Subject: Three AC servo motors, 100 W, 400 W and 2 kW

Hello,

We build axis units for a large packaging-machine maker and need a range of three AC servo motors that drive their shafts directly. We will take 20,000 of each size a year. Our customer reopens the contract every year and the mix of sizes can shift, so parts stock should serve more than one size where that is sensible.

All figures run small, medium, large. Torque is 0.32, 1.3 and 9.5 N m continuous, and 0.95, 3.8 and 28.5 N m peak. Top speed is 5,000, 5,000 and 3,000 rpm, and slow running must be smooth. Our drives have a 300 V bus and give 1.0, 2.6 and 9.9 A continuously. The shafts carry 69, 245 and 490 N radially at mid-length and 59, 98 and 196 N of inward thrust, for 20,000 hours.

The mounting is fixed. Flanges are 38, 60 and 130 mm square, on bolt circles of 45, 70 and 145 mm, with M3, M4 and M8 screws put in from behind. Pilots are 30, 50 and 110 mm. Shafts are 8 x 25 mm plain with an M3 end thread, 14 x 30 mm with a 5 mm key and M5 thread, and 22 x 70 mm with an 8 mm key. They bolt to aluminium machine plates.

Behind the mounting face we have 115, 110 and 270 mm. Height from the flange's lower edge is at most 60, 85 and 205 mm, leads and mating plugs apart. No cable may leave rearwards. Mass is at most 0.55, 1.4 and 12 kg.

The drives read 2,500 pulses a turn and a serial pair; the medium one reads the serial pair only. Small and medium need short leads with 4.14 mm pitch nylon plugs, the large one MS3102 size 20 receptacles.

Air is 0 to 40 °C, with spray: IP65 for the housings, plugs apart. Gear oil reaches the small and large shafts. The medium shaft runs in a dry space.

Regards,
Purchasing, axis units

## Design

**What the ratings ask of each size**

Figures run small, medium, large (S, M, L). The mean shear at the stator bore, T/(2πr²·length), sizes the active part. Bores of 19.6, 32.8 and 67.2 mm with stacks of 34, 36 and 85 mm give 16, 21 and 16 kPa at continuous torque, moderate for motors cooled through their flanges.

The radial load hangs in front of the front bearing. On M, 245 N acts 23 mm ahead of it with 63 mm between bearings, so the front one carries 245 × 86/63 = 334 N and the rear one 89 N. On S the front bearing carries 93 N, on L 624 N.

**Main choices**

| Question | Chosen | Rejected, and why |
|---|---|---|
| Stator | Twelve tooth segments, wound singly | One-piece ring, needle-wound: the needle's path cuts copper fill to about 40%. S has 59% of its coil window in copper; at 40% its 26 W loss becomes 38 W |
| Housing | Extruded frame clamped between two castings | One cast can: 1° of draft over L's 166 mm opens the bore by 5.8 mm, all to be machined back |
| Rear bearing | Sliding in a steel sleeve | Fixed: an 80 K rise parts L's housing and shaft by 172 × 11.5e-6 × 80 = 0.16 mm. Sliding in bare aluminium: the ring creeps and wears its seat |
| Encoder | 250 lines, interpolated ten times | 2,500 lines at 8.3 mm radius are 0.021 mm apart; their shadow blurs well within p²/λ = 0.5 mm, and I want a 0.7 mm gap |

**Turns, magnets and smooth running**

All three have twelve teeth and eight poles, with four coils in series per phase. Turns per coil are 72, 60 and 22, in 0.25, 0.5 and 1.6 mm wire. On S a phase is 288 turns × 85 mm = 24.5 m, or 8.6 Ω, which loses 3 × 1.0² × 8.6 = 26 W cold.

At the drives' currents, these turns need a fundamental gap field of 0.94, 0.99 and 1.08 T. The N42SH magnets give about 1.28 × 1.6/(1.6 + 0.45) = 1.00 T at the pole's middle on S, and 1.03 and 1.04 T on M and L. A wide pole's fundamental lies above that, but hot magnets lose about a tenth. The margin is small.

Twelve teeth and eight poles cog 24 times a turn, every 15°. Two magnet rows stand 7.5° apart, so their main cogging cancels. The magnets are glued to flats and wrapped in glass tape. The highest pull on the glue is L's 73 N over 1,003 mm², 0.07 MPa.

**Fitting a motor behind a 38 mm flange**

S's four M2.5 body screws pass beside the stator, 18.7 mm from the axis in 3 mm holes. A 33 mm stator leaves 0.7 mm of metal there; a 35 mm one would break into the holes. M's frame has a cove at each corner: the body stays 4.9 mm from the mounting hole's centre, and an M4 washer needs 4.5 mm.

The stators are shrunk in by 0.07, 0.1 and 0.2 mm. With the H7 bore at its largest, M's grip lasts for (0.1 − 0.03)/(56 × 11.5e-6) = 109 K of rise, the others' for about 120 K. The stacks' outside still needs a tolerance.

**Shafts, bearings and thrust**

Bending is highest in S's relief groove, 8.6 mm in diameter: 1,430 N mm/62 mm³ = 23 MPa. Even tripled by the notch, 69 MPa, it stays far below C45's roughly 250 MPa in rotating bending; the given shaft ends and the bearings set the diameters.

A shoulder and a circlip hold the front bearing with 0.04 mm of play. Inward thrust reaches its inner ring only through the press fit. On L, at the loosest 0.0035 mm, that holds about 6 MPa × π × 25 × 15 × 0.12 = 0.85 kN against 196 N.

M's 6202 has the shortest life: (7.8 kN/0.38 kN)³ × 10⁶ turns, about 29,000 h at 5,000 rpm. S and L have shaft seals. M has none, so its front bearing has rubbing seals.

**One encoder for three motors**

The smallest housing sets the encoder: 31 mm across, inside S's 33 mm cover bore. Each shaft ends in the same 6 mm tail and each rear shield has the same 14 mm pilot and two M2 holes, so the mix can shift without stranding encoder stock. S and M also share the power plug, grommet, bush and ferrule.

The hub slides and turns on the tail. Through two windows it is set to the gap and the U phase, then locked with two set screws.

**Materials and processes at 20,000 a year**

| Pieces | Material | Process, and what it asks |
|---|---|---|
| Front flanges S, M | A380 | Die-cast: draft, 0.6 mm stock on turned faces |
| Front flange L | A356 | Gravity die-cast: its 12 mm plate would trap pores under pressure casting |
| Frames | 6063-T6 | Extruded: one constant section, then sawn and bored |
| Rear shields, pedestal, L's encoder cover | A380 | Die-cast, machined |
| Bearing sleeves | 11SMnPb30 | Turned; bored to size after pressing in |
| Shafts | C45 | Turned, knurled, ground |
| Stator and rotor sheets | M400-50A | Stamped, 0.5 mm |
| End insulators; slot liners | PPS-GF40; PET | Moulded; die-cut and creased |
| Encoder covers, outlet covers and lead clamps S, M; encoder frame | PBT-GF30, outlet covers in V0 grade | Moulded |
| Balance plates; encoder hub | Brass C260; C360 | Stamped; turned |
| Boards | FR4 | Four layers |
| Gaskets | Foam (S, M), NBR (L) | Die-cut |
| Grommets, bushes | NBR | Compression-moulded |
| Lead guard (L) | Phenolic laminate | Sawn tube |

Bearings, seals, circlips, wave washers, magnets, encoder disc and chips, connectors and screws are bought.

**Getting the leads out forwards**

On S and M the power lead leaves a top outlet toward the shaft; a crimped ferrule takes the pull. The encoder lead leaves a hood at 45°, up and forwards. L's receptacles face up, one on a pedestal and one on the encoder cover. A phenolic tube keeps L's phase leads off the shaft.

**Assembly and service**

1. Line and wind the teeth, close and weld the ring, solder it to the connection board.
2. Shrink the stator into the frame and pot it.
3. Press the rotor packs on, glue and wrap the magnets, balance.
4. Fit front bearing, circlip and rotor to the flange, and guide them into the frame.
5. Press the sleeve into the shield, bore it, add the wave washer, close with four body screws.
6. Fit and set the encoder, then the covers and leads.

The encoder can be replaced by removing one cover, but must be set again. A potted stator cannot be rewound.

**Check against the brief**

| Target | Verdict |
|---|---|
| Continuous torque at the given currents | To be tested: small field margin; if short, the stack must grow |
| Peak torque | Not shown: L needs at least 28.5/9.5 × 9.9 = 29.7 A. The buyer must give the drives' peak currents; saturation to be worked out, then tested |
| Top speed | Back-EMF is highest on L, √3 × 9.5 × 314/(3 × 9.9) = 174 V of about 212 V available; to be tested under load |
| Smooth slow running | To be tested |
| Loads for 20,000 h | Met by bearing calculation, 29,000 h at worst; grease life to be worked out at S's 110 °C, a grease for it named in the order, and tested |
| Flange, pilot, shaft | Met: 38, 60, 130 mm square on 45, 70, 145; pilots 30, 50, 110; shafts 8 x 25, 14 x 30, 22 x 70, keys and threads as asked |
| Length 115, 110, 270 mm | Met: 103, 98.5, 241 |
| Height 60, 85, 205 mm | Met: 51.5, 73.5, 185 |
| Mass 0.55, 1.4, 12 kg | Estimated 0.47, 1.2, 10.5; to be weighed |
| No cable rearwards | Met |
| Pulses, serial pair, connectors | Connectors and 250 × 10 = 2,500 pulses met by layout; signals to be tested. Serial pair open: its RS-485 chip isn't in the model yet, and needs the buyer's protocol |
| IP65; oil at S and L | To be tested; M's shaft passage is open, for its dry space |
| 40 °C air | To be worked out with the buyer's plate data, then tested |
| Stock across sizes | Met for the encoder; housings and active parts stay specific |

Weak spots:
- **Heat.** S depends on the machine plate. Its side surface alone, 0.012 m² at 10 W/m²K, would need about 290 K to shed the 35 W that 26 W become in copper at 110 °C. I expect about 110 °C at its encoder, so those parts are bought to 125 °C; this must be worked out with the plate's size and temperature, still to come from the buyer.
- **End float.** I estimate 0.58 mm at worst on L, with a start at 0 °C and the error of setting, out of the encoder's 0.7 mm gap.
- **Sleeves.** Boring them in the shield adds an operation and a wash.

design.py (build123d, millimetres) builds the pieces and their assembly, and ends with product, the parts list, where each made piece names the folder of its shop programs. Its other words: bodies: what moves as one, the first standing still; joins: how the copies of a body hold; joints: a tree, each at 0 in the pose drawn; cables: drawn only; order: each copy with the way it comes from, and how far; show: about six seconds of the product at work; yearly: how many are made in a year; spec: the ratings, loads, sizes and flows of such a product; drives: what moves each axis; tolerances: datums, sizes and fits that matter, by piece. Part 1 of 3:

FILE: design.py
"""Three AC servo motors with optical encoders: 100 W (38 frame), 400 W (60 frame) and 2 kW (130 frame).

In each motor z runs along the shaft from the mounting face to the rear, and y is up.
"""

import math
from types import SimpleNamespace

from build123d import *


# ---- Sizes of all three motors
STOCK = 0.6  # left on castings and profiles for machining
DRAFT, CORE_DRAFT, MOULD_DRAFT = 1, 3, 0.75  # outside and inside of castings; mouldings
LEAD_IN = 0.4  # chamfer of seats and spigots
SLEEVE_EDGE = 0.3  # chamfer at both ends of the rear bearing's seat
SPIGOT_PLAY, SLEEVE_PLAY, FRONT_OVER, REAR_OVER = 0.02, 0.015, 0.008, 0.005  # on the diameter
SHOULDER_RELIEF, LIVE_GAP = 0.3, 1.5  # before the front bearing's inner ring; from live copper to the housing
CLIP_PLAY = 0.04  # of front bearing and circlip between shoulder and groove; it limits the end float at the encoder's disc
TEETH, POLES, SKEW, SHEET = 12, 8, 7.5, 0.5  # two rows of magnets stand SKEW apart
HALF_PITCH = math.radians(180 / TEETH)
SHEAR, SLOT_ROUND = 0.01, 4  # the lanced cut round a stator segment's tongue; the slot's floor under it
TAB_PLAY = 0.04  # of the rotor sheets' tab in the shaft's groove
FILM_PLAY, CHEEK_OVER = 0.02, 0.3  # round a coil in its liners; the insulator's cheeks stand over it
RESIN_SKIN, RESIN_GAP, COIL_PIN = 1, 0.3, 0.4  # potting over the board, and short of the spigots; coil ends over the board
GASKET, SEATED, GASKET_HOLE, GASKET_CORNER = 1, 0.8, 3.3, 1  # nitrile sheet, free and squeezed
FOAM_SEATED, FOAM_HOLE, STOP_BOSS = 0.65, 4.6, 4.2  # the outlets stand on two bosses in a gasket of closed-cell foam
LABEL, MOUNT_CHAMFER = 0.1, 0.3
PITCH = {2: 0.4, 2.5: 0.45, 3: 0.5, 4: 0.7, 5: 0.8}  # ISO metric coarse
CAP_HEAD = {2.5: (4.5, 2), 3: (5.5, 2.5), 4: (7, 3), 5: (8.5, 4)}  # ISO 4762: head, key
PAN_HEAD = {2: (4, 1.6), 2.2: (4.2, 1.83), 3: (5.6, 2.4), 4: (8, 3.1)}  # ISO 7045: head, height
BEARINGS = {"609": (9, 24, 7), "696": (6, 15, 5), "6202": (15, 35, 11), "6000": (10, 26, 8), "6205": (25, 52, 15), "6204": (20, 47, 14)}

# In the three tables, an O-ring is (cord, groove from the joint, its width), a wave washer (outside, inside, thickness, fitted height),
# and its preload (free height, newtons); shrink, sleeve_over and core_over are interferences on the diameter.
# tip and slot_floor lie along a tooth, from the axis; a weld groove is (diameter, depth), a segment's tongue (width, length), a core groove (width, radius of its floor).

# ---- The small motor: round, with a flat rail at top and bottom
S = SimpleNamespace(
    name="Small", stands=(-207.5, 6.5), turned=3,
    size=38, corner=2.5, plate=6, pilot=30, pilot_high=3, bolt_circle=45, bolt_hole=3.4,  # the servo flange of frame size 38
    frame_at=14, shield_at=63, cover_at=78, length=103,
    barrel=38, rail=24, rail_corner=1.2, blend=1.5,
    ties=[(9.3, 16.2), (-9.3, 16.2), (-9.3, -16.2), (9.3, -16.2)], tie=2.5, tie_hole=3, tie_notch=5.4, tie_seat=2.8,
    shaft=8, shaft_out=25, shoulder_at=-3.5, end_thread=(3, 7), key=None, key_angle=0, edge=0.5,
    seal=22, seal_face=-3, seal_floor=4.5,
    outlet=(24, 22.5, 13.2), outlet_at=52.5, outlet_roof=(9.5, 5), outlet_screw=(6, 6.8),  # roof: flat length, height at the rear
    hood=24, hood_foot=4.3, hood_tail=5.5, clamp_screw=7.5,
    warning=(12, 68.3, 0.8), nameplate=(21, 25),
    tie_length=65, web_hole=19.5, spigot=2.6, joint_ring=(1, 0.6, 1.3), cover_ring=(1, 0.7, 1.3),
    front="609", front_hub=None, hub_end=15.8, circlip=(1.2, 25.2, 1.3, 4.4, 2.6, 2, 5.2),  # DIN 472
    rear="696", rear_at=68.5, sleeve=17.5, sleeve_over=0.035, rear_hub=21, wave=(14.6, 12, 0.2, 1.1), preload=(1.7, 18), room=29.4, room_deep=11, ribs=0,
    stator=33, shrink=0.07, bore=19.6, stack=34, stack_at=21.3, tooth=2.5, tip=10.6, opening=1.2, slot_floor=14.5, weld_groove=(1.6, 0.15), tongue=(0.75, 0.8),
    liner=0.13, cuff=1.4, saddle=1.6, cheek=0.8, resin_at=16.3, coil_end=(12.3, 1.5, 0.4), wire=0.25, turns=72,
    board=(30.4, 16.5, 0.8), phase_pads=(9.7, 30, 1.15), core_wire=1.35, lead_hole=(-2.5, 67.5, 5), sleeve_lining=5, window=(12.1, 19.4), earth=(4, 69, 2, 4), ferrule_at=9.1,
    rotor=19, wrap=0.15, magnet=(6.3, 1.6), balance=1, collar=11.5, core_seat=10, core_over=0.03, core_groove=(3, 4.3), neck=8.5,
    cover_bore=33, cover_play=0.25, cover_wall=1.6, cover_screw=(2.5, 28), cover_screw_seat=22.3,
    rated=0.32, peak=0.95, rpm=5000, radial=69, axial=59, volts=84, amps=1.0,
)

# ---- The medium motor: round with four flats and four coves, and four screw lobes and ribs set like a pinwheel
M = SimpleNamespace(
    name="Medium", stands=(-121.5, 6.5), turned=1,
    size=60, corner=4, plate=6.5, pilot=50, pilot_high=3, bolt_circle=70, bolt_hole=4.5,  # the servo flange of frame size 60
    frame_at=6.5, shield_at=73, cover_at=78.5, length=98.5,
    barrel=63, rail=19.5, rail_corner=2, blend=1.5, cove=6, bead=(28.3, 1.8, 0.6),  # bead: reach, width and radius of the rib beside a cove
    ties=[(26.3, 16), (-16, 26.3), (-26.3, -16), (16, -26.3)], tie=3, tie_hole=3.4, tie_notch=6.5, tie_seat=3.4,
    shaft=14, shaft_out=30, shoulder_at=0, end_thread=(5, 12), key=(5, 5, 22, 3), key_angle=90, edge=0.7,  # DIN 6885: width, height, length, depth
    seal=28, seal_face=-3, seal_floor=1.5,
    outlet=(32, 33, 12.8), outlet_at=43.5, outlet_roof=(26, 6), outlet_screw=(10.5, 13.8),
    hood=30, hood_foot=3.3, hood_tail=5.8, clamp_screw=10,
    warning=(15, 37.6, 3.2), nameplate=(17, 17),
    tie_length=75, web_hole=19, spigot=3.5, joint_ring=(1, 1, 1.3), cover_ring=(1.5, 0.9, 2),
    front="6202", front_hub=41, hub_end=16.4, circlip=(1.5, 37, 1.6, 5.4, 3.4, 2.5, 6.8), web=2,  # DIN 472
    rear="6000", rear_at=67, sleeve=29, sleeve_over=0.055, rear_hub=33.5, wave=(25.6, 21.4, 0.35, 1.4), preload=(2.2, 40), room=51, room_deep=4.5, ribs=4,
    stator=56, shrink=0.1, bore=32.8, stack=36, stack_at=22.8, tooth=4.6, tip=17.4, opening=2, slot_floor=24.5, weld_groove=(3, 0.4), tongue=(1.6, 1),
    liner=0.18, cuff=1.5, saddle=1.9, cheek=1, resin_at=16.7, coil_end=(23, 2.7, 0.5), wire=0.5, turns=60,
    board=(52, 35.5, 1), phase_pads=(19.3, 10, 1.35), core_wire=1.6, lead_hole=(0, 66, 6.5), sleeve_lining=3.4, window=(19.1, 27.5), earth=(9.5, 67, 2, 4), ferrule_at=6.5,
    rotor=32, wrap=0.2, magnet=(10.9, 2.5), balance=1.5, collar=19.5, core_seat=17, core_over=0.04, core_groove=(4, 7.3), neck=14,
    cover_bore=56, cover_play=0.4, cover_wall=2, cover_screw=(3, 10), cover_screw_seat=9, cover_circle=43, well=6.2, screw_ring=(1.5, 6.8, 1.15),
    rated=1.3, peak=3.8, rpm=5000, radial=245, axial=98, volts=106, amps=2.6,
)

# ---- The large motor: a cross with finned sides, and a dished flange with four ribs
L = SimpleNamespace(
    name="Large", stands=(0, 0), turned=0,
    size=130, corner=14.2, plate=12, pilot=110, pilot_high=6, bolt_circle=145, bolt_hole=9,  # the servo flange of frame size 130
    frame_at=12, shield_at=178, cover_at=196, length=241,
    barrel=129, rail=85, rail_corner=1.2, blend=4,
    ties=[(30.4, 59), (-30.4, 59), (-30.4, -59), (30.4, -59)], tie=5, tie_hole=5.8, tie_notch=10, tie_seat=6,
    shaft=22, shaft_out=70, shoulder_at=-7, end_thread=None, key=(8, 7, 50, 4), key_angle=-5, edge=1,  # DIN 6885
    seal=40, seal_face=-4, seal_floor=3.5,
    warning=(15, 41, 0.3), nameplate=(50, 30),
    tie_length=180, web_hole=36, spigot=5.5, joint_ring=(2, 1.4, 2.65), cover_ring=(2, 1.4, 2.65),
    front="6205", front_hub=61, hub_end=24, circlip=(2, 55, 2.15, 6.7, 4.7, 2.5, 7.6), web=5.5,  # DIN 472
    rear="6204", rear_at=177.5, sleeve=51, sleeve_over=0.09, rear_hub=58, wave=(46.6, 39.2, 0.6, 2.2), preload=(3.4, 90), room=112, room_deep=3, ribs=8,
    stator=120, shrink=0.2, bore=67.2, stack=85, stack_at=27, tooth=10, tip=35.6, opening=3, slot_floor=51.5, weld_groove=(5, 0.9), tongue=(5, 1.5),
    liner=0.25, cuff=2, saddle=3, cheek=2, resin_at=14.5, coil_end=(41, 5.2, 1.6), wire=1.6, turns=22,
    board=(108, 52.8, 1.6), phase_pads=(31.5, 17, 2.4), core_wire=3, lead_hole=(0, 154, 20), sleeve_lining=8.5, earth=(0, 133.5, 4, 6),
    rotor=66, wrap=0.3, magnet=(23.6, 4), balance=2, collar=33.5, core_seat=30, core_over=0.06, core_groove=(8, 13.6), neck=27,
    cover_bore=72, cover_play=0.06, cover_wall=3, cover_screw=(4, 12), cover_screw_seat=5, cover_circle=89,
    rated=9.5, peak=28.5, rpm=3000, radial=490, axial=196, volts=140, amps=9.9,
)
MOTORS = (S, M, L)

# ---- Only on the large motor
CORNER_ROUND = 1.5
DISH, DISH_FLOOR, DISH_HUB, DISH_RIB, DISH_RIB_TOP = 103, 1, 47, 6, -2.5
FIN_FIRST, FIN_PITCH, FIN_GAP, FIN_ROOT = 24.2, 6.7, 4.2, 127
FLUTE_FIRST, FLUTE_PITCH, FLUTE = 54.8, 3.2, 1.8
CENTRE_HOLE = (4, 2, 4.5)  # mouth, pilot, depth
SHIELD_PLATE, SHIELD_BOSS, SHIELD_ROOM, LUG, LUG_THREAD = 7, 82, 14.5, 10, 8.5
COVER_SEAT, TOWER_THREAD, PRY_NOTCH = 5.5, 8, (8, 1, 37.5)  # a notch: width, depth, radius at which it ends
COVER, COVER_EDGE = 80, 3
TOWER, TOWER_AT, TOWER_TOP = 39.6, 24, 63
PEDESTAL, PEDESTAL_NOSE, PEDESTAL_KNEE, PEDESTAL_HIGH = 41, 30, 8.3, 31.8
PEDESTAL_RIM, RECESS_CORNER = 1.1, 4.2  # the rim stands on the frame round the gasket
BOND_BOSS, BOND_SEAT, BOND_THREAD, BOND_WIRE = 9, 10, 7, 2  # under the nose, for the pedestal's own earth lead
EARTH_TURN = 45  # both tags point aside
EARTH_SLACK = [(13, -2, 12.5), (9, 10, 12.5), (-1, 14.5, 5.5), (-9.5, 8, 3.5), (-9.5, -2, 9)]  # round the phase leads, to lift the receptacle for soldering
BOND_SLACK = [(-11, -7, 5), (-8.5, 3, 3), (4.5, 12.5, 6.5), (14, 6.5, 8.5), (11, -5, 7.5), (0, -7, 12)]  # the pedestal's lead, the other way round
RESIN_KEY = (21, 4, 1)  # place, width and depth of a groove in the frame: the potting keys into it and stops the stator in front
GUARD, GUARD_WALL, GUARD_END = 52, 1.5, 176.5  # the tube between the phase leads and the shaft
POCKET, POCKET_ARM, PEDESTAL_WALL = 33, 24, 3  # the cross-shaped room under a receptacle
RECEPTACLE = SimpleNamespace(flange=38.1, thick=2.3, holes=29.4, shell=31.7, high=22.5, mouth=25.6, back=27, below=8, cups=3)  # MIL-C-5015, shell size 20
RECEPTACLE_SCREW, PEDESTAL_SCREW, TOWER_SCREW, WASHER = 3, 40, 10, (7, 3.2, 0.5)  # ISO 7089

# ---- Outlets of the small and the medium motor
POWER_LEAD, ENCODER_LEAD, SIGNAL_WIRE = 6.4, 6, 0.75
OUTLET_DRAFT, OUTLET_WALL, OUTLET_FLOOR, OUTLET_WELL, OUTLET_SCREW = 4.5, 1.5, 4.3, 4.4, (2, 8)
OUTLET_SEAT, SEAT_OVER = 0.4, 0.3  # the small motor's rail is milled flat under the outlet, and a little past its ends
GROMMET, GROMMET_LONG, LEAD_HIGH = 8, 2.4, 5.3
JACKET_GRIP, PINCH, PINCH_AT, PINCH_RIB = 0.25, 5.4, 5.7, 1.4  # rubber squeezes the jackets, and the outlet pinches the power lead
FERRULE = (7.4, 5.9, 2)  # crimped on the power lead behind the pinch, it takes the pull
HOOD_FACE, HOOD_SLOPE, CLAMP_THICK, CLAMP_SCREW_UP = 9.5, 45, 1.8, 1
BUSH, BUSH_LONG, BUSH_SEAT, BUNDLE_WAY, HOOD_WALL = 7.6, 3.2, 2.6, 6.2, 1.5
COVER_ROUND = 0.6
CLAMP_SCREW, CLAMP_PILOT = (2.2, 6.5), 1.85
PLUG_PITCH, PLUG_RIM, PLUG_BODY, PLUG_LONG, PLUG_SILO, PLUG_ROOM = 4.14, 1.4, 12.5, 23.8, 3.5, 9  # Mini-Universal MATE-N-LOK
PLUG_RIB = (1, 1.8)  # width and height of the ribs along the underside of the two-row plugs

# ---- The encoder, the same in all three; heights are above its seat on the rear shield
ENCODER, ENCODER_PILOT, ENCODER_BASE, ENCODER_ROOM, ENCODER_HIGH, ENCODER_BOARD = 31, 14, 1.5, 21.6, 7.5, 1
ENCODER_SCREWS, ENCODER_SCREW, ENCODER_THREAD = [(13, 0), (-13, 0)], (2, 12), 4.1
PILOT_LONG, PILOT_WALL, PILOT_SEAT, TAIL_WAY = 1.2, 1, 1.6, 11.5  # the hole steps down under the pilot, to back the wave washer
TAIL, TAIL_END, TAIL_CENTRE = 6, 5, (2.2, 1, 2.5)
HUB, HUB_FOOT, HUB_SCREW, HUB_SCREW_AT, HUB_SCREW_ANGLES = 11, -0.8, (2, 2.5), 2.7, (45, 135)  # it slides and turns on the tail until two set screws lock it
KEY_WINDOW = 6  # in the frame's wall: the keys turn, hold and lock the hub with the encoder running
DISC, DISC_BORE, DISC_THICK, TRACK = 20, 8, 1, 8.3
LINES, INTERPOLATION, READ_GAP = 250, 10, 0.7  # 2500 pulses a turn from lines 0.21 apart; the gap to the mask is set on a feeler
LAMP, LAMP_HIGH, LAMP_LEGS = 4, 2.6, [(1.27, -12.8), (-1.27, -12.8)]
RECEIVER, MASK, SOCKET, SOCKET_AT = (5, 5, 0.9), (4, 4, 0.3), (12, 4.25, 2.9), 5


def lean(height, angle):
    return height * math.tan(math.radians(angle))


def polar(radius, angle):
    return radius * math.cos(math.radians(angle)), radius * math.sin(math.radians(angle))


def square(half):
    return [(half, half), (-half, half), (-half, -half), (half, -half)]


def beside_tooth(along, gap=0):
    """The point so far along a tooth that lies gap short of the middle of the slot."""
    return along, along * math.tan(HALF_PITCH) - gap / math.cos(HALF_PITCH)


# ---- Sizes that follow from those above
DISC_AT = ENCODER_HIGH - RECEIVER[2] - MASK[2] - READ_GAP - DISC_THICK
BOND_AT = L.earth[1] - L.lead_hole[1]
for m in MOTORS:
    m.journal, m.front_od, m.front_wide = BEARINGS[m.front]
    m.rear_journal, m.rear_od, m.rear_wide = BEARINGS[m.rear]
    m.front_at = m.seal_floor + 1
    m.circlip_at = m.front_at + m.front_wide
    m.groove_end = m.circlip_at + m.circlip[0] + CLIP_PLAY
    m.frame_long, m.shield_long, m.cover_long = m.shield_at - m.frame_at, m.cover_at - m.shield_at, m.length - m.cover_at
    m.stack_end, m.sheets = m.stack_at + m.stack, round(m.stack / SHEET)
    m.seat_at = m.cover_at + {"Small": 3, "Medium": 4, "Large": 5}[m.name]
    m.sleeve_long = m.rear_wide + m.wave[3]
    m.core_r = m.rotor / 2 - m.wrap - m.magnet[1]
    m.coil_in, m.coil_out = m.tip + m.liner + FILM_PLAY, m.slot_floor - m.liner - FILM_PLAY
    m.coil_eye = m.tooth / 2 + m.liner + FILM_PLAY
    m.coil_half = [beside_tooth(r, 2 * (m.liner + FILM_PLAY))[1] for r in (m.coil_in, m.coil_out)]
    m.lip_high, m.former_high = [round(m.saddle + half - m.coil_eye + CHEEK_OVER, 1) for half in m.coil_half]
    m.board_at = m.stack_end + m.former_high
    m.mounts = [polar(m.bolt_circle / 2, 45 + 90 * k) for k in range(4)]
    m.cover_screws = m.ties if m is S else [polar(m.cover_circle / 2, 45 + 90 * k) for k in range(4)]
    m.pads = [polar(m.phase_pads[0], 90 + k * m.phase_pads[1]) for k in (1, 0, -1)]
    m.top = m.size / 2
    m.coil_turn = 2 * (m.stack + 2 * m.saddle) + 4 * m.coil_eye + math.pi * (sum(m.coil_half) / 2 - m.coil_eye)
    m.outlet_seat = m.top - OUTLET_SEAT * (m is S)


# ---- Sketches and features that several pieces use
def outline(points, plane=Plane.XY):
    """A polygon; a third number rounds that corner."""
    with BuildSketch(plane) as sketch:
        Polygon(*[p[:2] for p in points], align=None)
        for p in points:
            if len(p) > 2:
                fillet(sketch.vertices().sort_by_distance((*p[:2], 0))[0], p[2])
    return sketch.sketch


def turn(points, mode=Mode.ADD):
    """A profile of (radius, z), revolved about z."""
    revolve(outline(points, Plane.XZ), Axis.Z, mode=mode)


def drafted(sketch, amount, angle, mode=Mode.ADD):
    """An extrusion whose sides lean in by angle."""
    solids = []
    for face in sketch.faces():
        pull = face.normal_at() * math.copysign(1, amount)
        with BuildPart() as prism:
            extrude(face, amount)
            draft([f for f in prism.faces() if abs(f.normal_at().dot(pull)) < 0.1], Plane(face.center(), z_dir=pull), angle)
        solids.append(prism.part)
    add(solids, mode=mode)


def disc(d, z=0, at=((0, 0),)):
    with BuildSketch(Plane.XY.offset(z)) as sketch:
        with Locations(*at):
            Circle(d / 2)
    return sketch.sketch


def rounded(wide, high, radius, plane=Plane.XY, at=((0, 0),)):
    with BuildSketch(plane) as sketch:
        with Locations(*at):
            RectangleRounded(wide, high, radius)
    return sketch.sketch


def ring(outer, inner, high):
    with BuildPart() as part:
        extrude(disc(outer), high)
        extrude(disc(inner), high, mode=Mode.SUBTRACT)
    return part.part


def drill_depth(d, thread):
    return thread + 2 * PITCH[d]


def drilled(d, deep):
    """A blind hole from z = 0 down, with the point of its drill."""
    with BuildPart() as hole:
        turn([(0, 1), (d / 2, 1), (d / 2, -deep), (0, -deep - lean(d / 2, 31))])
    return hole.part


def tapped(d, thread):
    """A blind tapped hole from z = 0 down, with the point of its drill."""
    core, deep = (d - PITCH[d]) / 2, drill_depth(d, thread)
    with BuildPart() as hole:
        turn([(0, 0), (d / 2, 0), (d / 2, -thread), (core, -thread), (core, -deep), (0, -deep - lean(core, 31))])
    return hole.part


def centre_hole(mouth, pilot, deep):
    """A 60 degree centre hole from z = 0 down."""
    with BuildPart() as hole:
        add(drilled(pilot, deep))
        turn([(0, 0), (mouth / 2, 0), (0, -lean(mouth / 2, 60))])
    return hole.part


def upright(y, z=0):
    """A plane that looks up, at height y and place z of a motor; its y runs to the rear."""
    return Plane((0, y, z), x_dir=(-1, 0, 0), z_dir=(0, 1, 0))


def flange_outline(m, z, stock=0):
    with BuildSketch(Plane.XY.offset(z)) as sketch:
        Rectangle(m.size + 2 * stock, m.size + 2 * stock)
        (chamfer if m is L else fillet)(sketch.vertices(), m.corner + 0.6 * stock)
        if m is L:
            fillet(sketch.vertices(), CORNER_ROUND + stock)
    return sketch.sketch


def body_outline(m, z=0, inset=0, ribbed=True):
    """The section that frame, rear shield and small covers share."""
    size, barrel, corner, blend = m.size - 2 * inset, m.barrel / 2 - inset, m.rail_corner - inset, m.blend
    with BuildSketch(Plane.XY.offset(z)) as sketch:
        Circle(barrel)
        if m is S:
            Rectangle(2 * size, size - 4, mode=Mode.INTERSECT)
            RectangleRounded(m.rail - 2 * inset, size, corner)
        elif m is M:
            (reach, wide, radius), root = m.bead, m.rail + m.cove
            Rectangle(size, size, mode=Mode.INTERSECT)
            with PolarLocations(0, 4):
                add(outline([(0, 0), (m.top, 0), (m.top, m.rail, corner), (root, m.rail), (root, root), (m.rail, m.rail)]))
                if ribbed:
                    add(outline([(0, 0), (root, root), (m.rail, root), (m.rail, reach, radius), (m.rail - wide, reach, radius), (m.rail - wide, m.rail)]))
            if ribbed:  # the seat of the outlet
                RectangleRounded(2 * m.rail, m.top, radius, align=(Align.CENTER, Align.MIN))
                blend = radius
            with Locations(*square(m.rail + m.top)):  # room for the mounting screws and their washers
                RectangleRounded(size, size, m.cove, mode=Mode.SUBTRACT)
        else:
            with PolarLocations(0, 2, angular_range=180):
                RectangleRounded(m.rail - 2 * inset, size, corner)
        on_barrel = [v for v in sketch.vertices() if abs(math.hypot(v.X, v.Y) - barrel) < 1e-4]
        fillet([v for v in on_barrel if max(abs(v.X), abs(v.Y)) < size / 2 - 1], blend)
    return sketch.sketch


def spigot_contour(d, joint, way, long, o_ring, play=SPIGOT_PLAY):
    """From its tip to the joint face: a spigot that points along way, with lead-in and O-ring groove."""
    cord, near, wide = o_ring
    r, floor, far = (d - play) / 2, d / 2 - 0.8 * cord, near + wide
    return [(x, joint + way * z) for x, z in [(r - LEAD_IN, long), (r, long - LEAD_IN), (r, far), (floor, far), (floor, near), (r, near), (r, 0)]]


# ---- Front flange
def flange_casting(m):
    """The die casting (the large one is poured); it parts at the mounting face."""
    wall, pilot, face = m.stator / 2 + STOCK, m.pilot / 2 + STOCK, -m.pilot_high - STOCK
    joint, tip, end = m.frame_at + STOCK, m.frame_at + m.spigot + STOCK, m.hub_end + STOCK
    seal, seat, waist = m.seal / 2 - STOCK, m.front_od / 2 - STOCK, m.web_hole / 2 - STOCK
    mouth, floor, back = m.seal_face - STOCK, m.seal_floor - STOCK, m.front_at + STOCK
    front = [(wall, -STOCK), (pilot + lean(m.pilot_high, 2), -STOCK), (pilot, face)]
    if m is L:
        front += [(DISH / 2, face), (DISH / 2 - lean(DISH_FLOOR - face, 8), DISH_FLOOR, 2), (DISH_HUB / 2 + 1.2, DISH_FLOOR, 2), (DISH_HUB / 2, mouth, 0.6)]
    inside = [(seal, mouth), (seal - lean(floor - mouth, CORE_DRAFT), floor, 0.8), (waist, floor), (waist - 0.15, back), (seat - lean(end - back, 2), back, 0.8), (seat, end)]
    if m.front_hub:
        inside += [(m.front_hub / 2, end), (m.front_hub / 2 + lean(end - m.web, 2), m.web, 1.5), (m.room / 2 - lean(tip - m.web, CORE_DRAFT), m.web, 1.5), (m.room / 2, tip)]
    else:
        inside += [(m.room / 2 - STOCK - 0.1, end), (m.room / 2 - STOCK, tip)]
    with BuildPart() as casting:
        drafted(flange_outline(m, -STOCK, STOCK * (m is L)), m.plate + STOCK * (1 if m is S else 2), DRAFT * (2 if m is L else 1))
        if m is S:
            drafted(body_outline(m, m.plate, 0.25), joint - m.plate, DRAFT)
        extrude(disc(m.stator, -STOCK), joint + STOCK, mode=Mode.SUBTRACT)
        turn([*front, *inside, (wall - lean(m.spigot, 2), tip), (wall, joint)])
        if m is S:  # cored leads of the screw holes
            drafted(disc(m.tie_hole - 0.5, -STOCK, m.ties), m.plate + 1.5, 1, Mode.SUBTRACT)
        if m.ribs:  # inner ribs
            hub, rim = m.front_hub / 2 - 1, m.room / 2 + 1
            with PolarLocations(0, m.ribs, 45):
                add(rib(hub, rim, m.plate / 3, m.web, m.frame_at + 1))
        if m is L:
            with PolarLocations(0, 4, 45):
                add(rib(DISH_HUB / 2 - 1, DISH / 2 + 1, DISH_RIB + 1.5, DISH_FLOOR, DISH_RIB_TOP, 12))
    return casting.part


def rib(inner, outer, wide, root, top, draft=CORE_DRAFT):
    """A drafted rib along x, with round shoulders; it starts a little inside the web."""
    way, narrow = math.copysign(1, top - root), wide / 2 - lean(abs(top - root), draft)
    with BuildPart() as part:
        section = [(wide / 2, root - way * 0.2), (narrow, top, narrow / 2), (-narrow, top, narrow / 2), (-wide / 2, root - way * 0.2)]
        extrude(outline(section, Plane.YZ.offset(inner)), outer - inner, dir=(1, 0, 0))
    return part.part


def flange_contours(m):
    """What the lathe cuts: pilot and face; seal seat; bearing seat with its circlip groove; spigot and joint face."""
    pilot, face, seal, seat, hole = m.pilot / 2, -m.pilot_high, m.seal / 2, m.front_od / 2, m.web_hole / 2
    groove, groove_at = m.circlip[1] / 2, m.groove_end - m.circlip[2]  # its spare width lies over the bearing's corner
    shoulder, relief = seat - 0.1 * (m.front_od - m.journal), m.front_at - SHOULDER_RELIEF  # it touches the outer ring alone
    return SimpleNamespace(
        pilot=[(pilot - m.edge, face), (pilot, face + m.edge), (pilot, 0)],
        seal=[(seal + 0.5, m.seal_face), (seal, m.seal_face + 0.5), (seal, m.seal_floor), (hole, m.seal_floor)],
        seat=[(seat + LEAD_IN, m.hub_end), (seat, m.hub_end - LEAD_IN), (seat, m.groove_end), (groove, m.groove_end), (groove, groove_at), (seat, groove_at),
              (seat, m.front_at), (shoulder, m.front_at), (shoulder, relief), (hole, relief)],
        spigot=spigot_contour(m.stator, m.frame_at, 1, m.spigot, m.joint_ring),
    )


def tie_notches(m, z):
    """Seats of the body screws; on the two smaller motors they open to the nearest edge."""
    with BuildSketch(Plane.XY.offset(z)) as sketch:
        for x, y in m.ties:
            if m is L:
                with Locations((x, y)):
                    Circle(m.tie_notch / 2)
            else:
                SlotCenterPoint((x * 1.2, y) if abs(x) > abs(y) else (x, y * 1.2), (x, y), m.tie_notch)
    return sketch.sketch


def front_flange(m):
    cut, between = flange_contours(m), m.room / 2 - (2 if m.front_hub else 0)
    with BuildPart() as flange:
        add(flange_casting(m))
        dish = [(DISH / 2 - 5, -m.pilot_high), (DISH / 2 - 5, m.seal_face)] if m is L else []
        hub = [(between, m.hub_end), (between, m.frame_at + m.spigot)]
        turn([(m.size, 0), *cut.pilot[::-1], *dish, *cut.seal, *cut.seat[::-1], *hub, *cut.spigot, (m.size, m.frame_at)], Mode.INTERSECT)
        if m is L:
            extrude(flange_outline(m, 0), m.size, both=True, mode=Mode.INTERSECT)
        extrude(disc(m.bolt_hole, 0, m.mounts), m.plate, mode=Mode.SUBTRACT)
        with Locations(*m.mounts):
            Cone(m.bolt_hole / 2 + MOUNT_CHAMFER, 0, m.bolt_hole / 2 + MOUNT_CHAMFER, align=(Align.CENTER, Align.CENTER, Align.MIN), mode=Mode.SUBTRACT)
        extrude(disc(m.tie_hole, 0, m.ties), m.frame_at, mode=Mode.SUBTRACT)
        extrude(tie_notches(m, 0), m.tie_seat, mode=Mode.SUBTRACT)
    return flange.part


# ---- Frame; its front face lies on z = 0
def frame_section(m):
    """The extruded profile, with the holes of the body screws."""
    with BuildSketch() as sketch:
        add(body_outline(m))
        if m is L:
            for side_x, side_y in square(1):
                for k in range(3):
                    y = FIN_FIRST + k * FIN_PITCH
                    root = math.sqrt(((FIN_ROOT + FIN_GAP) / 2) ** 2 - y ** 2)
                    SlotCenterPoint((side_x * m.top, side_y * y), (side_x * root, side_y * y), FIN_GAP, mode=Mode.SUBTRACT)
                    y = FLUTE_FIRST + k * FLUTE_PITCH
                    SlotCenterPoint((side_x * m.rail / 2, side_y * y), (side_x * (m.rail / 2 - 0.4), side_y * y), FLUTE, mode=Mode.SUBTRACT)
            tips = [v for v in sketch.vertices() if abs(abs(v.X) - m.top) < 1e-4 and abs(v.Y) < m.rail / 2 - 2]
            fillet(tips, 0.8)
        Circle(m.stator / 2 - STOCK, mode=Mode.SUBTRACT)
        with Locations(*m.ties):
            Circle(m.tie_hole / 2, mode=Mode.SUBTRACT)
    return sketch.sketch


def frame_seats(m):
    """From front to rear: the seat of flange and stator, which stops at its floor, and the seat of the rear shield."""
    r, floor, end = m.stator / 2, m.stack_end - m.frame_at, m.frame_long
    rear = end - m.spigot - 0.3
    return ([(r + LEAD_IN, 0), (r, LEAD_IN), (r, floor), (r - 2 * STOCK, floor)],
            [(r - 2 * STOCK, rear - lean(2 * STOCK, 70)), (r, rear), (r, end - LEAD_IN), (r + LEAD_IN, end)])


def outlet_seat(m, shift):
    """What is milled off the rail; the piece begins at z = shift of the motor."""
    with BuildPart() as cut:
        with Locations((0, m.outlet_seat, m.outlet_at - SEAT_OVER - shift)):
            Box(m.size, 2 * OUTLET_SEAT, m.outlet[1] + 2 * SEAT_OVER, align=(Align.CENTER, Align.MIN, Align.MIN))
    return cut.part


def frame_top_holes(m):
    """(x, z, diameter, tapped) in the motor's coordinates."""
    holes = [] if m is S else [(*m.lead_hole, False), (*m.earth[:3], True)]
    if m is L:
        return holes + [(x, m.lead_hole[1] + z, RECEPTACLE_SCREW, True) for x, z in square(RECEPTACLE.holes / 2)]
    return holes + [(side * m.outlet_screw[0], m.outlet_at + m.outlet_screw[1], OUTLET_SCREW[0], True) for side in (1, -1)]


def frame(m):
    with BuildPart() as part:
        extrude(frame_section(m), m.frame_long)
        for seat in frame_seats(m):
            turn([(0, seat[0][1]), *seat, (0, seat[-1][1])], Mode.SUBTRACT)
        for x, z, d, _ in frame_top_holes(m):
            extrude(upright(m.top, z - m.frame_at) * disc(d, 0, [(-x, 0)]), -m.top / 2, mode=Mode.SUBTRACT)
        if m is S:
            add(outlet_seat(m, m.frame_at), mode=Mode.SUBTRACT)
        if m is L:
            extrude(disc(m.stator + 2 * RESIN_KEY[2], RESIN_KEY[0] - m.frame_at), RESIN_KEY[1], mode=Mode.SUBTRACT)
    return part.part


# ---- Rear shield; its joint face lies on z = 0
def shield_casting(m):
    """The die casting; it parts at the joint face."""
    wall, tip, room = m.stator / 2 + STOCK, -m.spigot - STOCK, m.room / 2
    nose = m.rear_at - m.shield_at - STOCK
    floor, seat, back = nose + m.sleeve_long, m.seat_at - m.shield_at + STOCK, m.shield_long + STOCK
    hub, bore, hole, cover = m.rear_hub / 2, m.sleeve / 2 - STOCK, TAIL_WAY / 2 - STOCK, m.cover_bore / 2 + STOCK
    deep = SHIELD_ROOM if m is L else m.room_deep
    profile = [(wall, -STOCK), (wall - lean(m.spigot, 2), tip), (room, tip), (room - lean(m.room_deep - tip, 2), m.room_deep, 1)]
    if m is L:
        profile += [(SHIELD_BOSS / 2 - 4, m.room_deep, 1.5), (SHIELD_BOSS / 2 - 4 - lean(deep, CORE_DRAFT), deep, 1.5)]
    profile += [(hub + lean(deep - nose, 2), deep, 1), (hub, nose), (bore, nose), (bore - lean(m.sleeve_long, 2), floor, 0.8), (hole, floor)]
    profile += [(hole - lean(seat - floor, CORE_DRAFT), seat)]
    if m is L:  # a trough round the encoder's seat
        profile += [(ENCODER / 2 + 1, seat), (ENCODER / 2 + 1.5, back + 1, 1.5), (cover - 5, back + 1, 1.5), (cover - 4.5, seat)]
    profile += [(cover - lean(seat - back, 2), seat), (cover, back)]
    if m is L:
        profile += [(SHIELD_BOSS / 2, back), (SHIELD_BOSS / 2 + lean(back, 2), SHIELD_PLATE, 2), (wall, SHIELD_PLATE)]
    with BuildPart() as casting:
        thick = SHIELD_PLATE if m is L else back
        drafted(body_outline(m, -STOCK, 0.3 * (m is L)), thick + STOCK, DRAFT)
        extrude(disc(m.stator, -STOCK), thick + STOCK, mode=Mode.SUBTRACT)
        turn(profile)
        if m is L:
            drafted(disc(LUG + 1, SHIELD_PLATE, m.cover_screws), back - SHIELD_PLATE, 2)
            drafted(disc(LUG, SHIELD_PLATE, m.ties), 2, 5)
            with PolarLocations(0, m.ribs):
                add(rib(hub - 1, SHIELD_BOSS / 2 - 3, 4.4, SHIELD_ROOM, 0))
                add(rib(SHIELD_BOSS / 2 - 3.5, room + 1, 3, m.room_deep, 0))
            drafted(disc(m.cover_screw[0] - 1, back, m.cover_screws), -LUG_THREAD, 1.5, Mode.SUBTRACT)
    return casting.part


def shield_contours(m):
    """What the lathe cuts: both spigots with their faces, the sleeve's seat and the encoder's pilot hole."""
    nose, seat = m.rear_at - m.shield_at, m.seat_at - m.shield_at
    bore, hole, pilot, floor = m.sleeve / 2, TAIL_WAY / 2, ENCODER_PILOT / 2, nose + m.sleeve_long
    return SimpleNamespace(
        spigot=spigot_contour(m.stator, 0, -1, m.spigot, m.joint_ring),
        seat=[(bore + LEAD_IN, nose), (bore, nose + LEAD_IN), (bore, floor), (hole, floor)],
        hole=[(pilot + LEAD_IN, seat), (pilot, seat - LEAD_IN), (pilot, seat - PILOT_SEAT), (hole, seat - PILOT_SEAT)],
        cover=spigot_contour(m.cover_bore, m.shield_long, 1, seat - m.shield_long, m.cover_ring, m.cover_play),
    )


def rear_shield(m):
    cut, seat, between = shield_contours(m), m.seat_at - m.shield_at, m.rear_hub / 2 + 2
    nose = m.rear_at - m.shield_at
    with BuildPart() as shield:
        add(shield_casting(m))
        step = [(between, -m.spigot), (between, nose)] if m is not L else [(m.room / 2 - 2, -m.spigot), (m.room / 2 - 2, nose)]
        turn([(m.size, 0), *cut.spigot[::-1], *step, *cut.seat, *cut.hole[::-1], *cut.cover, (m.size, m.shield_long)], Mode.INTERSECT)
        extrude(disc(m.tie, 0, m.ties), m.shield_long, mode=Mode.SUBTRACT)
        with Locations(*[(x, y, seat) for x, y in ENCODER_SCREWS]):
            add(tapped(ENCODER_SCREW[0], ENCODER_THREAD), mode=Mode.SUBTRACT)
        if m is S:
            (x, z, d), (earth_x, earth_z, earth, _) = m.lead_hole, m.earth
            extrude(upright(m.top, z - m.shield_at) * disc(d, 0, [(-x, 0)]), -6, mode=Mode.SUBTRACT)
            extrude(upright(m.top, earth_z - m.shield_at) * disc(earth, 0, [(-earth_x, 0)]), -6, mode=Mode.SUBTRACT)
            add(outlet_seat(m, m.shield_at), mode=Mode.SUBTRACT)
        elif m is M:
            extrude(disc(m.cover_screw[0], 0, m.cover_screws), seat, mode=Mode.SUBTRACT)
        else:
            with Locations(*[(x, y, m.shield_long) for x, y in m.cover_screws]):
                add(tapped(m.cover_screw[0], LUG_THREAD), mode=Mode.SUBTRACT)
    return shield.part


def sleeve_profile(m):
    """The bore is sized last, with the sleeve pressed into its shield; the tool runs out in the inner chamfer."""
    outer, inner, long = (m.sleeve + m.sleeve_over) / 2, (m.rear_od + SLEEVE_PLAY) / 2, m.sleeve_long
    return [(inner + SLEEVE_EDGE, 0), (outer, 0), (outer, long - LEAD_IN), (outer - LEAD_IN, long), (inner + SLEEVE_EDGE, long), (inner, long - SLEEVE_EDGE), (inner, SLEEVE_EDGE)]


def bearing_sleeve(m):
    """The steel liner in which the rear bearing slides."""
    # its outside is knurled, and drawn smooth
    with BuildPart() as sleeve:
        turn(sleeve_profile(m))
    return sleeve.part


# ---- Shaft, in the motor's coordinates
RELIEF, RELIEF_DEEP = 1.3, 0.2  # run-out of the grinding wheel
KEY_TIGHT = 0.02  # keyway P9


def shaft_steps(m):
    """(diameter, from, to): output end, front journal, collar, core seat, neck, rear journal, encoder tail."""
    ends = [-m.shaft_out, m.shoulder_at, m.circlip_at, m.stack_at - m.balance, m.stack_end + m.balance + 1, m.rear_at, m.rear_at + m.rear_wide, m.seat_at + TAIL_END]
    sizes = [m.shaft, m.journal + FRONT_OVER, m.collar, m.core_seat + m.core_over, m.neck, m.rear_journal + REAR_OVER, TAIL - 0.02]
    return list(zip(sizes, ends, ends[1:]))


def shaft_reliefs(m):
    """(floor diameter, from) of the grooves at the shoulders of both bearings."""
    return [(m.journal - 2 * RELIEF_DEEP, m.circlip_at - RELIEF), (m.rear_journal - 2 * RELIEF_DEEP, m.rear_at)]


def shaft_contour(m, stock=0):
    """(radius, z) from front to rear, with a lead-in at each step; stock stays on the ground steps."""
    steps, points = shaft_steps(m), []
    for k, (d, start, end) in enumerate(steps):
        r = d / 2 + stock * (k in (0, 1, 5, 6))
        rise = d / 2 - (steps[k - 1][0] / 2 if k else 0), d / 2 - (steps[k + 1][0] / 2 if k < 6 else 0)
        before, after = [(h if h < LEAD_IN + 0.2 else m.edge if k == 0 else LEAD_IN) * (h > 0.1) for h in rise]
        points += [(r - before, start), (r, start + before)] if before else [(r, start)]
        points += [(r, end - after), (r - after, end)] if after else [(r, end)]
    return [p for p, last in zip(points, [(0, 0), *points]) if math.dist(p, last) > 1e-6]


def keyway_end(m):
    """Where the round inner end of the keyway lies."""
    return -m.shaft_out + m.key[2] + m.edge * 1.5


def key_place(m):
    return key_plane(m).location * Pos(m.key[2] / 2, 0)


def key_plane(m):
    """The floor of the keyway at its inner end; x runs to the shaft's end."""
    return Plane((*polar(m.shaft / 2 - m.key[3], m.key_angle), keyway_end(m)), x_dir=(0, 0, -1), z_dir=(*polar(1, m.key_angle), 0))


def shaft(m):
    # the seat of the core is knurled, and drawn smooth
    contour, front = shaft_contour(m), -m.shaft_out
    with BuildPart() as part:
        turn([(0, front), *contour, (0, contour[-1][1])])
        for d, z in shaft_reliefs(m):
            turn([(d / 2, z), (d / 2 + 1, z), (d / 2 + 1, z + RELIEF), (d / 2, z + RELIEF)], Mode.SUBTRACT)
        with Locations((0, 0, contour[-1][1])):
            add(centre_hole(*TAIL_CENTRE), mode=Mode.SUBTRACT)
        with Locations(Pos(0, 0, front) * Rot(180, 0, 0)):
            if m.end_thread:
                add(tapped(*m.end_thread), mode=Mode.SUBTRACT)
            add(centre_hole(m.end_thread[0] + 0.6 if m.end_thread else CENTRE_HOLE[0], *CENTRE_HOLE[1:]), mode=Mode.SUBTRACT)
        wide, floor = m.core_groove  # the groove clocks the rotor's sheets
        with BuildSketch(Plane((*polar(floor, m.key_angle), m.stack_at - wide / 2), x_dir=(0, 0, 1), z_dir=(*polar(1, m.key_angle), 0))):
            SlotOverall(m.rear_at - m.stack_at, wide, align=(Align.MIN, Align.CENTER))
        extrude(amount=m.collar, mode=Mode.SUBTRACT)
        if m.key:  # DIN 6885, open at the shaft's end
            with BuildSketch(key_plane(m)):
                SlotOverall(2 * m.key[2], m.key[0] - KEY_TIGHT, align=(Align.MIN, Align.CENTER))
            extrude(amount=m.key[1], mode=Mode.SUBTRACT)
    return part.part


def parallel_key(m):
    wide, high, long, _ = m.key
    with BuildPart() as key:
        with BuildSketch():
            SlotOverall(long, wide)
            if m is M:  # form AB: one square end
                Rectangle(long / 2, wide, align=(Align.MIN, Align.CENTER))
        extrude(amount=high)
        chamfer(key.faces().sort_by(Axis.Z)[0].edges() + key.faces().sort_by(Axis.Z)[-1].edges(), 0.3)
    return key.part


# ---- Stator
def in_slot(along, across):
    """A point of a tooth, in the coordinates of the slot beside it (x is the slot's middle)."""
    c, s = math.cos(HALF_PITCH), math.sin(HALF_PITCH)
    return along * c + across * s, along * s - across * c


def slot_points(m):
    half = [(m.bore / 2 - 1, m.opening / 2), in_slot(*beside_tooth(m.tip, m.opening / 2)), *[(*in_slot(r, m.tooth / 2), 2 * m.liner) for r in (m.tip, m.slot_floor)]]
    return [*half, (m.slot_floor / math.cos(HALF_PITCH), 0, SLOT_ROUND), *[(x, -y, *r) for x, y, *r in half[::-1]]]


def weld_grooves(m):
    d, deep = m.weld_groove
    return [polar((m.stator + d) / 2 - deep, (k + 0.5) * 360 / TEETH) for k in range(TEETH)]


def tongue_place(m):
    """A segment's tongue sits in the next one, midway between slot and weld groove; a thin tie is left on each side."""
    return ((m.slot_floor - SLOT_ROUND) / math.cos(HALF_PITCH) + SLOT_ROUND + m.stator / 2 - m.weld_groove[1]) / 2, 0


def stator_sheet(m):
    wide, long = m.tongue
    with BuildSketch() as joint:
        with Locations(tongue_place(m)):
            Rectangle(wide, long)
            with Locations((0, -SHEAR)):
                Rectangle(wide - 2 * SHEAR, long, mode=Mode.SUBTRACT)
    with BuildSketch() as sketch:
        Circle((m.stator + m.shrink) / 2)
        Circle(m.bore / 2, mode=Mode.SUBTRACT)
        add(disc(m.weld_groove[0], 0, weld_grooves(m)), mode=Mode.SUBTRACT)
        with PolarLocations(0, TEETH, math.degrees(HALF_PITCH)):
            add([outline(slot_points(m)), joint.sketch], mode=Mode.SUBTRACT)
    return sketch.sketch


def stator_lamination(m):
    """Twelve tooth segments, whose tongues are lanced and pushed back in the die. The bonded stack is snapped apart at its ties,
    each tooth is wound alone, and the segments are closed on their own tongues and laser-welded in the grooves."""
    with BuildPart() as sheet:
        extrude(stator_sheet(m), SHEET)
    return sheet.part


def liner_points(m, inset=0):
    """Round one side of a coil: outer flap, tooth tip, flank, slot floor, inner flap. The flaps overlap by half the slot's depth."""
    tip, floor, flank, short = m.tip + inset, m.slot_floor - inset, m.tooth / 2 + inset, (m.slot_floor - m.tip) / 4
    outer, inner = FILM_PLAY / 2 + inset, 1.5 * FILM_PLAY + m.liner + inset
    creases = [beside_tooth(tip, outer), (tip, flank), (floor, flank), beside_tooth(floor, inner)]
    ends = [beside_tooth(along + inset * math.sin(HALF_PITCH), gap) for along, gap in ((m.slot_floor - short, outer), (m.tip + short, inner))]
    return [ends[0], *[(*p, 2 * m.liner - inset) for p in creases], ends[1]]


def slot_liner(m):
    """A creased strip of film that is folded shut over the wound coil; the stack's front face is z = 0."""
    with BuildPart() as liner:
        extrude(outline(liner_points(m) + liner_points(m, m.liner)[::-1], Plane.XY.offset(-m.cuff)), m.stack + 2 * m.cuff, dir=(0, 0, 1))
    return liner.part


def end_insulator(m):
    """A saddle on the end of the tooth along x, with a cheek before and behind the coil; z = 0 lies on the stack."""
    with BuildPart() as insulator:
        shoulder, half = m.saddle - m.cuff, m.tooth / 2
        extrude(outline([(half, 0), (half, m.saddle, shoulder), (-half, m.saddle, shoulder), (-half, 0)], Plane.YZ.offset(m.tip - m.cheek / 2)), m.slot_floor - m.tip + m.cheek, dir=(1, 0, 0))
        for x, wide, high in ((*beside_tooth(m.tip - m.cheek, m.opening / 2), m.lip_high), (m.slot_floor, m.coil_half[1], m.former_high)):
            drafted(outline([(x, -wide), (x + m.cheek, -wide), (x + m.cheek, wide), (x, wide)]), high, 0.5)
    return insulator.part


def coil_ends(m):
    return [(m.coil_end[0], side * m.coil_end[1]) for side in (-1, 1)]


def coil(m):
    """The winding of the tooth along x, with its two tinned ends; the stack's front face is z = 0."""
    middle, eye, bend = [(0, m.stack / 2)], m.stack + 2 * m.saddle, m.saddle - m.cuff
    with BuildPart() as winding:
        loft([rounded(2 * half, eye + 2 * (half - m.coil_eye), half - m.coil_eye + bend, Plane.YZ.offset(r), middle) for r, half in zip((m.coil_in, m.coil_out), m.coil_half)], ruled=True)
        extrude(rounded(2 * m.coil_eye, eye, bend, Plane.YZ, middle), m.stator, mode=Mode.SUBTRACT)
        root = m.saddle + 0.3
        extrude(disc(m.coil_end[2], m.stack + root, coil_ends(m)), m.former_high - root + m.board[2] + COIL_PIN)
    return winding.part


def coil_hole(m):
    return m.coil_end[2] + 0.3


def connection_board(m):
    with BuildPart() as board:
        add(ring(*m.board))
        with PolarLocations(0, TEETH):
            add(ring_holes(m), mode=Mode.SUBTRACT)
        extrude(disc(m.phase_pads[2], 0, m.pads), m.board[2], mode=Mode.SUBTRACT)
    return board.part


def ring_holes(m):
    with BuildPart() as holes:
        extrude(disc(coil_hole(m), 0, coil_ends(m)), m.board[2])
    return holes.part


def potting(m):
    """Epoxy, poured in the frame round a mandrel: a cap over each end of the winding, joined between the coils and through the slot mouths."""
    # it also soaks the coils and fills the weld grooves
    bore, wall, hole = m.bore / 2, m.stator / 2, min(m.bore, m.board[1] - 0.8) / 2
    rim, face = math.hypot(m.slot_floor + m.cheek, m.coil_half[1]), m.board_at + m.board[2]
    hollow = [(rim, 0), (rim, m.former_high), (m.coil_out, m.former_high), (m.tip, m.lip_high)]
    with BuildPart() as resin:
        turn([(bore, m.resin_at), (wall, m.resin_at), (wall, m.stack_at), *[(r, m.stack_at - z) for r, z in hollow], (bore, m.stack_at - m.lip_high)])
        turn([(hole, face + RESIN_SKIN), (wall - STOCK, face + RESIN_SKIN), (wall - STOCK, m.stack_end), *[(r, m.stack_end + z) for r, z in hollow], (hole, m.stack_end + m.lip_high)])
        first, last, inner, outer = m.stack_at - m.former_high, m.board_at, bore + 0.1, rim + 0.1
        web = [(inner, first), (outer, first), (outer, m.stack_at - m.saddle), (m.tip, m.stack_at - m.saddle), (m.tip, m.stack_end + m.saddle), (outer, m.stack_end + m.saddle), (outer, last), (inner, last)]
        between = extrude(outline(web, Plane.XZ), 2 * m.liner, both=True, mode=Mode.PRIVATE)
        with PolarLocations(0, TEETH, math.degrees(HALF_PITCH)):
            add(between)
        for z in (m.frame_at, m.shield_at - m.spigot - RESIN_GAP):
            with Locations((0, 0, z)):
                add(ring(m.size, m.room - 2 * RESIN_GAP, m.spigot + RESIN_GAP), mode=Mode.SUBTRACT)
        with Locations((0, 0, m.board_at)):
            add(ring(*m.board), mode=Mode.SUBTRACT)
        ends = extrude(disc(m.coil_end[2], m.stack_end, coil_ends(m)), face + COIL_PIN - m.stack_end, mode=Mode.PRIVATE)
        with PolarLocations(0, TEETH):
            add(ends, mode=Mode.SUBTRACT)
        if m is M:  # its leads lie flat on the board and run straight into their sleeve
            start = m.phase_pads[0] - m.core_wire
            extrude(rounded(2 * m.pads[2][0] + m.core_wire, 2 * m.top, 0.5, Plane.XY.offset(face + COIL_PIN), [(0, start + m.top)]), RESIN_SKIN, mode=Mode.SUBTRACT)
            extrude(upright(m.top, m.lead_hole[1]) * disc(m.lead_hole[2]), FOAM_SEATED - m.sleeve_lining, mode=Mode.SUBTRACT)
        else:
            extrude(disc(m.core_wire, face, m.pads), RESIN_SKIN, mode=Mode.SUBTRACT)
        if m is L:
            with Locations((0, 0, RESIN_KEY[0])):
                add(ring(m.stator + 2 * RESIN_KEY[2], m.stator - 1, RESIN_KEY[1]))
    return resin.part


GUARD_AT = L.stack_end + L.lip_high


def make_lead_guard():
    return ring(GUARD, GUARD - 2 * GUARD_WALL, GUARD_END - GUARD_AT)


# ---- Rotor
def rotor_points(m):
    return [(*polar(m.core_r / math.cos(math.pi / POLES), (k + 0.5) * 360 / POLES + SKEW / 2), 0.3) for k in range(POLES)]


def rotor_bore(m):
    wide, floor = m.core_groove
    with BuildSketch() as sketch:
        Circle(m.core_seat / 2)
        with Locations((floor + 0.1, 0)):
            RectangleRounded(wide, wide - TAB_PLAY, 0.15, align=(Align.MIN, Align.CENTER), mode=Mode.SUBTRACT)
    return sketch.sketch


def rotor_lamination(m):
    """The flats stand half the skew off the tab, and the rear pack is turned over."""
    with BuildPart() as sheet:
        extrude(outline(rotor_points(m)), SHEET)
        extrude(rotor_bore(m), SHEET, mode=Mode.SUBTRACT)
    return sheet.part


def magnet(m):
    """A loaf as wide as its flat, so that its neighbours place it; its base lies on x = 0."""
    wide, thick = m.magnet
    edge = 0.4 * thick
    with BuildPart() as loaf:
        with BuildSketch():
            with BuildLine():
                Polyline((edge, wide / 2), (0, wide / 2), (0, -wide / 2), (edge, -wide / 2))
                ThreePointArc((edge, -wide / 2), (thick, 0), (edge, wide / 2))
            make_face()
        extrude(amount=m.stack / 2)
    return loaf.part


def magnet_wrap(m):
    return ring(m.rotor, m.rotor - 2 * m.wrap, m.stack)


def balance_size(m):
    return m.rotor - 2 * m.wrap - m.magnet[1] / 2


def balance_plate(m):
    return ring(balance_size(m), m.core_seat, m.balance)


# ---- Encoder covers; the mouth lies on z = 0
def cover_room(m):
    r, deep = m.cover_bore / 2 + 0.05, m.cover_long - m.cover_wall
    end = r - lean(deep, MOULD_DRAFT)
    corner = [(end + 0.05, deep - 3.5), (end - 3.5, deep)] if m is S else [(end, deep, 1)]
    return [(0, 0), (r + 0.3, 0), (r, 0.3), *corner, (0, deep)]


def hood_plane(m):
    """The middle of the hood's sloped face; z points out along the encoder lead."""
    run, rise = polar(HOOD_FACE / 2, HOOD_SLOPE)
    return Plane((0, m.top + m.hood_foot + rise, run), x_dir=(-1, 0, 0), z_dir=(0, run, -rise))


def clamp_screws(m):
    return [(side * m.clamp_screw, CLAMP_SCREW_UP) for side in (1, -1)]


def way_long(m):
    """From the hood's face to the cover's room."""
    return (hood_plane(m).origin.Y - m.cover_bore / 2) / math.sin(math.radians(HOOD_SLOPE))

def hood_holes(m):
    """The seat of the bush, the way for the wires, and the pilots of the clamp's screws, which end outside the sealed room."""
    face = hood_plane(m)
    with BuildPart() as holes:
        extrude(face * disc(BUSH), -BUSH_SEAT)
        drafted(face * disc(BUNDLE_WAY), -way_long(m) - 0.6 * BUNDLE_WAY, MOULD_DRAFT)
        extrude(face * disc(CLAMP_PILOT, 0, clamp_screws(m)), -CLAMP_SCREW[1] - 0.5)
    return holes.part


def hood_pocket(m):
    """Cores the hood out from the rear, round the tunnel of the wires."""
    high, axis, tunnel = m.hood_tail - HOOD_WALL + 0.3, hood_plane(m).origin, BUNDLE_WAY / 2 + HOOD_WALL
    front = high - m.hood_foot + HOOD_WALL * math.sqrt(2)
    back = axis.Z + axis.Y + tunnel / math.sin(math.radians(HOOD_SLOPE))
    with BuildPart() as boss:
        drafted(rounded(2 * tunnel, 3 * high, 1, at=[(0, m.top)]), m.cover_long, MOULD_DRAFT)
        extrude(outline([(0, 0), (back, 0), (0, back)], Plane.YZ), m.hood, both=True, mode=Mode.INTERSECT)
    with BuildPart() as pocket:
        drafted(rounded(m.hood - 2 * m.cover_wall, high, 0.8, Plane.XY.offset(m.cover_long), [(0, m.top + high / 2 - 0.2)]), front - m.cover_long, 0.5)
        add(boss.part, mode=Mode.SUBTRACT)
    return pocket.part


def moulded_cover(m):
    """The cover, in one piece with the hood of the encoder lead."""
    long, (run, rise) = m.cover_long, polar(HOOD_FACE, HOOD_SLOPE)
    foot, tail = m.top + m.hood_foot, m.top + m.hood_tail
    with BuildSketch() as section:
        add(body_outline(m, ribbed=False))
        Rectangle(m.hood, foot + rise + 1, align=(Align.CENTER, Align.MIN))
    with BuildPart() as cover:
        drafted(section.sketch, long, MOULD_DRAFT)
        extrude(outline([(foot, 0), (foot + rise, run), (tail, long), (m.size, long), (m.size, 0)], Plane.YZ), m.hood, both=True, mode=Mode.SUBTRACT)
        fillet(cover.faces().sort_by(Axis.Z)[-1].edges(), COVER_ROUND)
        turn(cover_room(m), Mode.SUBTRACT)
        add([hood_holes(m), hood_pocket(m)], mode=Mode.SUBTRACT)
        if m is S:
            notch = m.tie_notch - 0.4
            seats = [(x + math.copysign(notch / 2, x), y + math.copysign(notch / 4, y)) for x, y in m.ties]
            extrude(rounded(2 * notch, 1.5 * notch, notch / 2 - 0.1, Plane.XY.offset(m.cover_screw_seat), seats), long, mode=Mode.SUBTRACT)
            drafted(disc(m.cover_screw[0] + 0.65, m.cover_screw_seat, m.cover_screws), -m.cover_screw_seat, 0.6, Mode.SUBTRACT)
        else:
            foot, head = m.seat_at - m.cover_at, long - m.cover_wall
            drafted(disc(m.well + 4, head, m.cover_screws), foot - head, 1.5)
            drafted(disc(m.well + 0.6, long, m.cover_screws), m.cover_screw_seat - long, 1.5, Mode.SUBTRACT)
            extrude(disc(m.screw_ring[1], foot, m.cover_screws), m.screw_ring[2], mode=Mode.SUBTRACT)  # O-rings seal the screws
            drafted(disc(m.tie_hole, 0, m.ties), head, MOULD_DRAFT, Mode.SUBTRACT)
            extrude(disc(m.cover_screw[0] + 0.4, 0, m.cover_screws), long, mode=Mode.SUBTRACT)
    return cover.part


# ---- Cast cover of the large motor; the mouth lies on z = 0
def cross_pocket(plane):
    with BuildSketch(plane) as sketch:
        with PolarLocations(0, 2, angular_range=180):
            RectangleRounded(POCKET, POCKET_ARM, 2)
        fillet([v for v in sketch.vertices() if abs(abs(v.X) - abs(v.Y)) < 1e-4], 2)
    return sketch.sketch


def cast_cover_room():
    r, deep = L.cover_bore / 2 - STOCK, L.cover_long - L.cover_wall
    return [(0, -STOCK), (r, -STOCK), (r - lean(deep, 1.5), deep, 2), (0, deep)]


def cover_casting():
    """The large motor's cover as cast; a slide forms the tower."""
    long, top, root = L.cover_long, TOWER_TOP + STOCK, COVER / 2 - 10
    with BuildPart() as casting:
        turn([(0, -STOCK), (COVER / 2, -STOCK), (COVER / 2 - lean(long, 1.5), long, COVER_EDGE), (0, long)])
        with BuildSketch(Plane.XY.offset(-STOCK), mode=Mode.PRIVATE) as lugs:
            with PolarLocations(L.cover_circle / 2 - 3, 4, 45):
                SlotCenterToCenter(6, LUG)
        drafted(lugs.sketch, L.cover_screw_seat + STOCK, 2)
        wide = TOWER + 2 * lean(top - root, DRAFT)
        drafted(rounded(wide, wide, 3, upright(root, TOWER_AT)), top - root, DRAFT)
        turn(cast_cover_room(), Mode.SUBTRACT)
        drafted(cross_pocket(upright(top, TOWER_AT)), root - 6 - top, DRAFT, Mode.SUBTRACT)
    return casting.part


def make_large_encoder_cover():
    r = L.cover_bore / 2
    with BuildPart() as cover:
        add(cover_casting())
        turn([(0, -1), (COVER, -1), (COVER, 0), (r + LEAD_IN, 0), (r, LEAD_IN), (r, COVER_SEAT), (0, COVER_SEAT)], Mode.SUBTRACT)
        split(bisect_by=upright(TOWER_TOP), keep=Keep.BOTTOM)
        extrude(disc(L.cover_screw[0] + 0.5, 0, L.cover_screws), L.cover_screw_seat, mode=Mode.SUBTRACT)
        with BuildSketch():  # two notches, to lever the cover off its greased O-ring
            with PolarLocations(PRY_NOTCH[2], 2):
                SlotOverall(2 * PRY_NOTCH[0], PRY_NOTCH[0], align=(Align.MIN, Align.CENTER))
        extrude(amount=PRY_NOTCH[1], mode=Mode.SUBTRACT)
        with Locations(*[upright(TOWER_TOP, TOWER_AT).location * Pos(x, y) for x, y in square(RECEPTACLE.holes / 2)]):
            add(tapped(RECEPTACLE_SCREW, TOWER_THREAD), mode=Mode.SUBTRACT)
    return cover.part
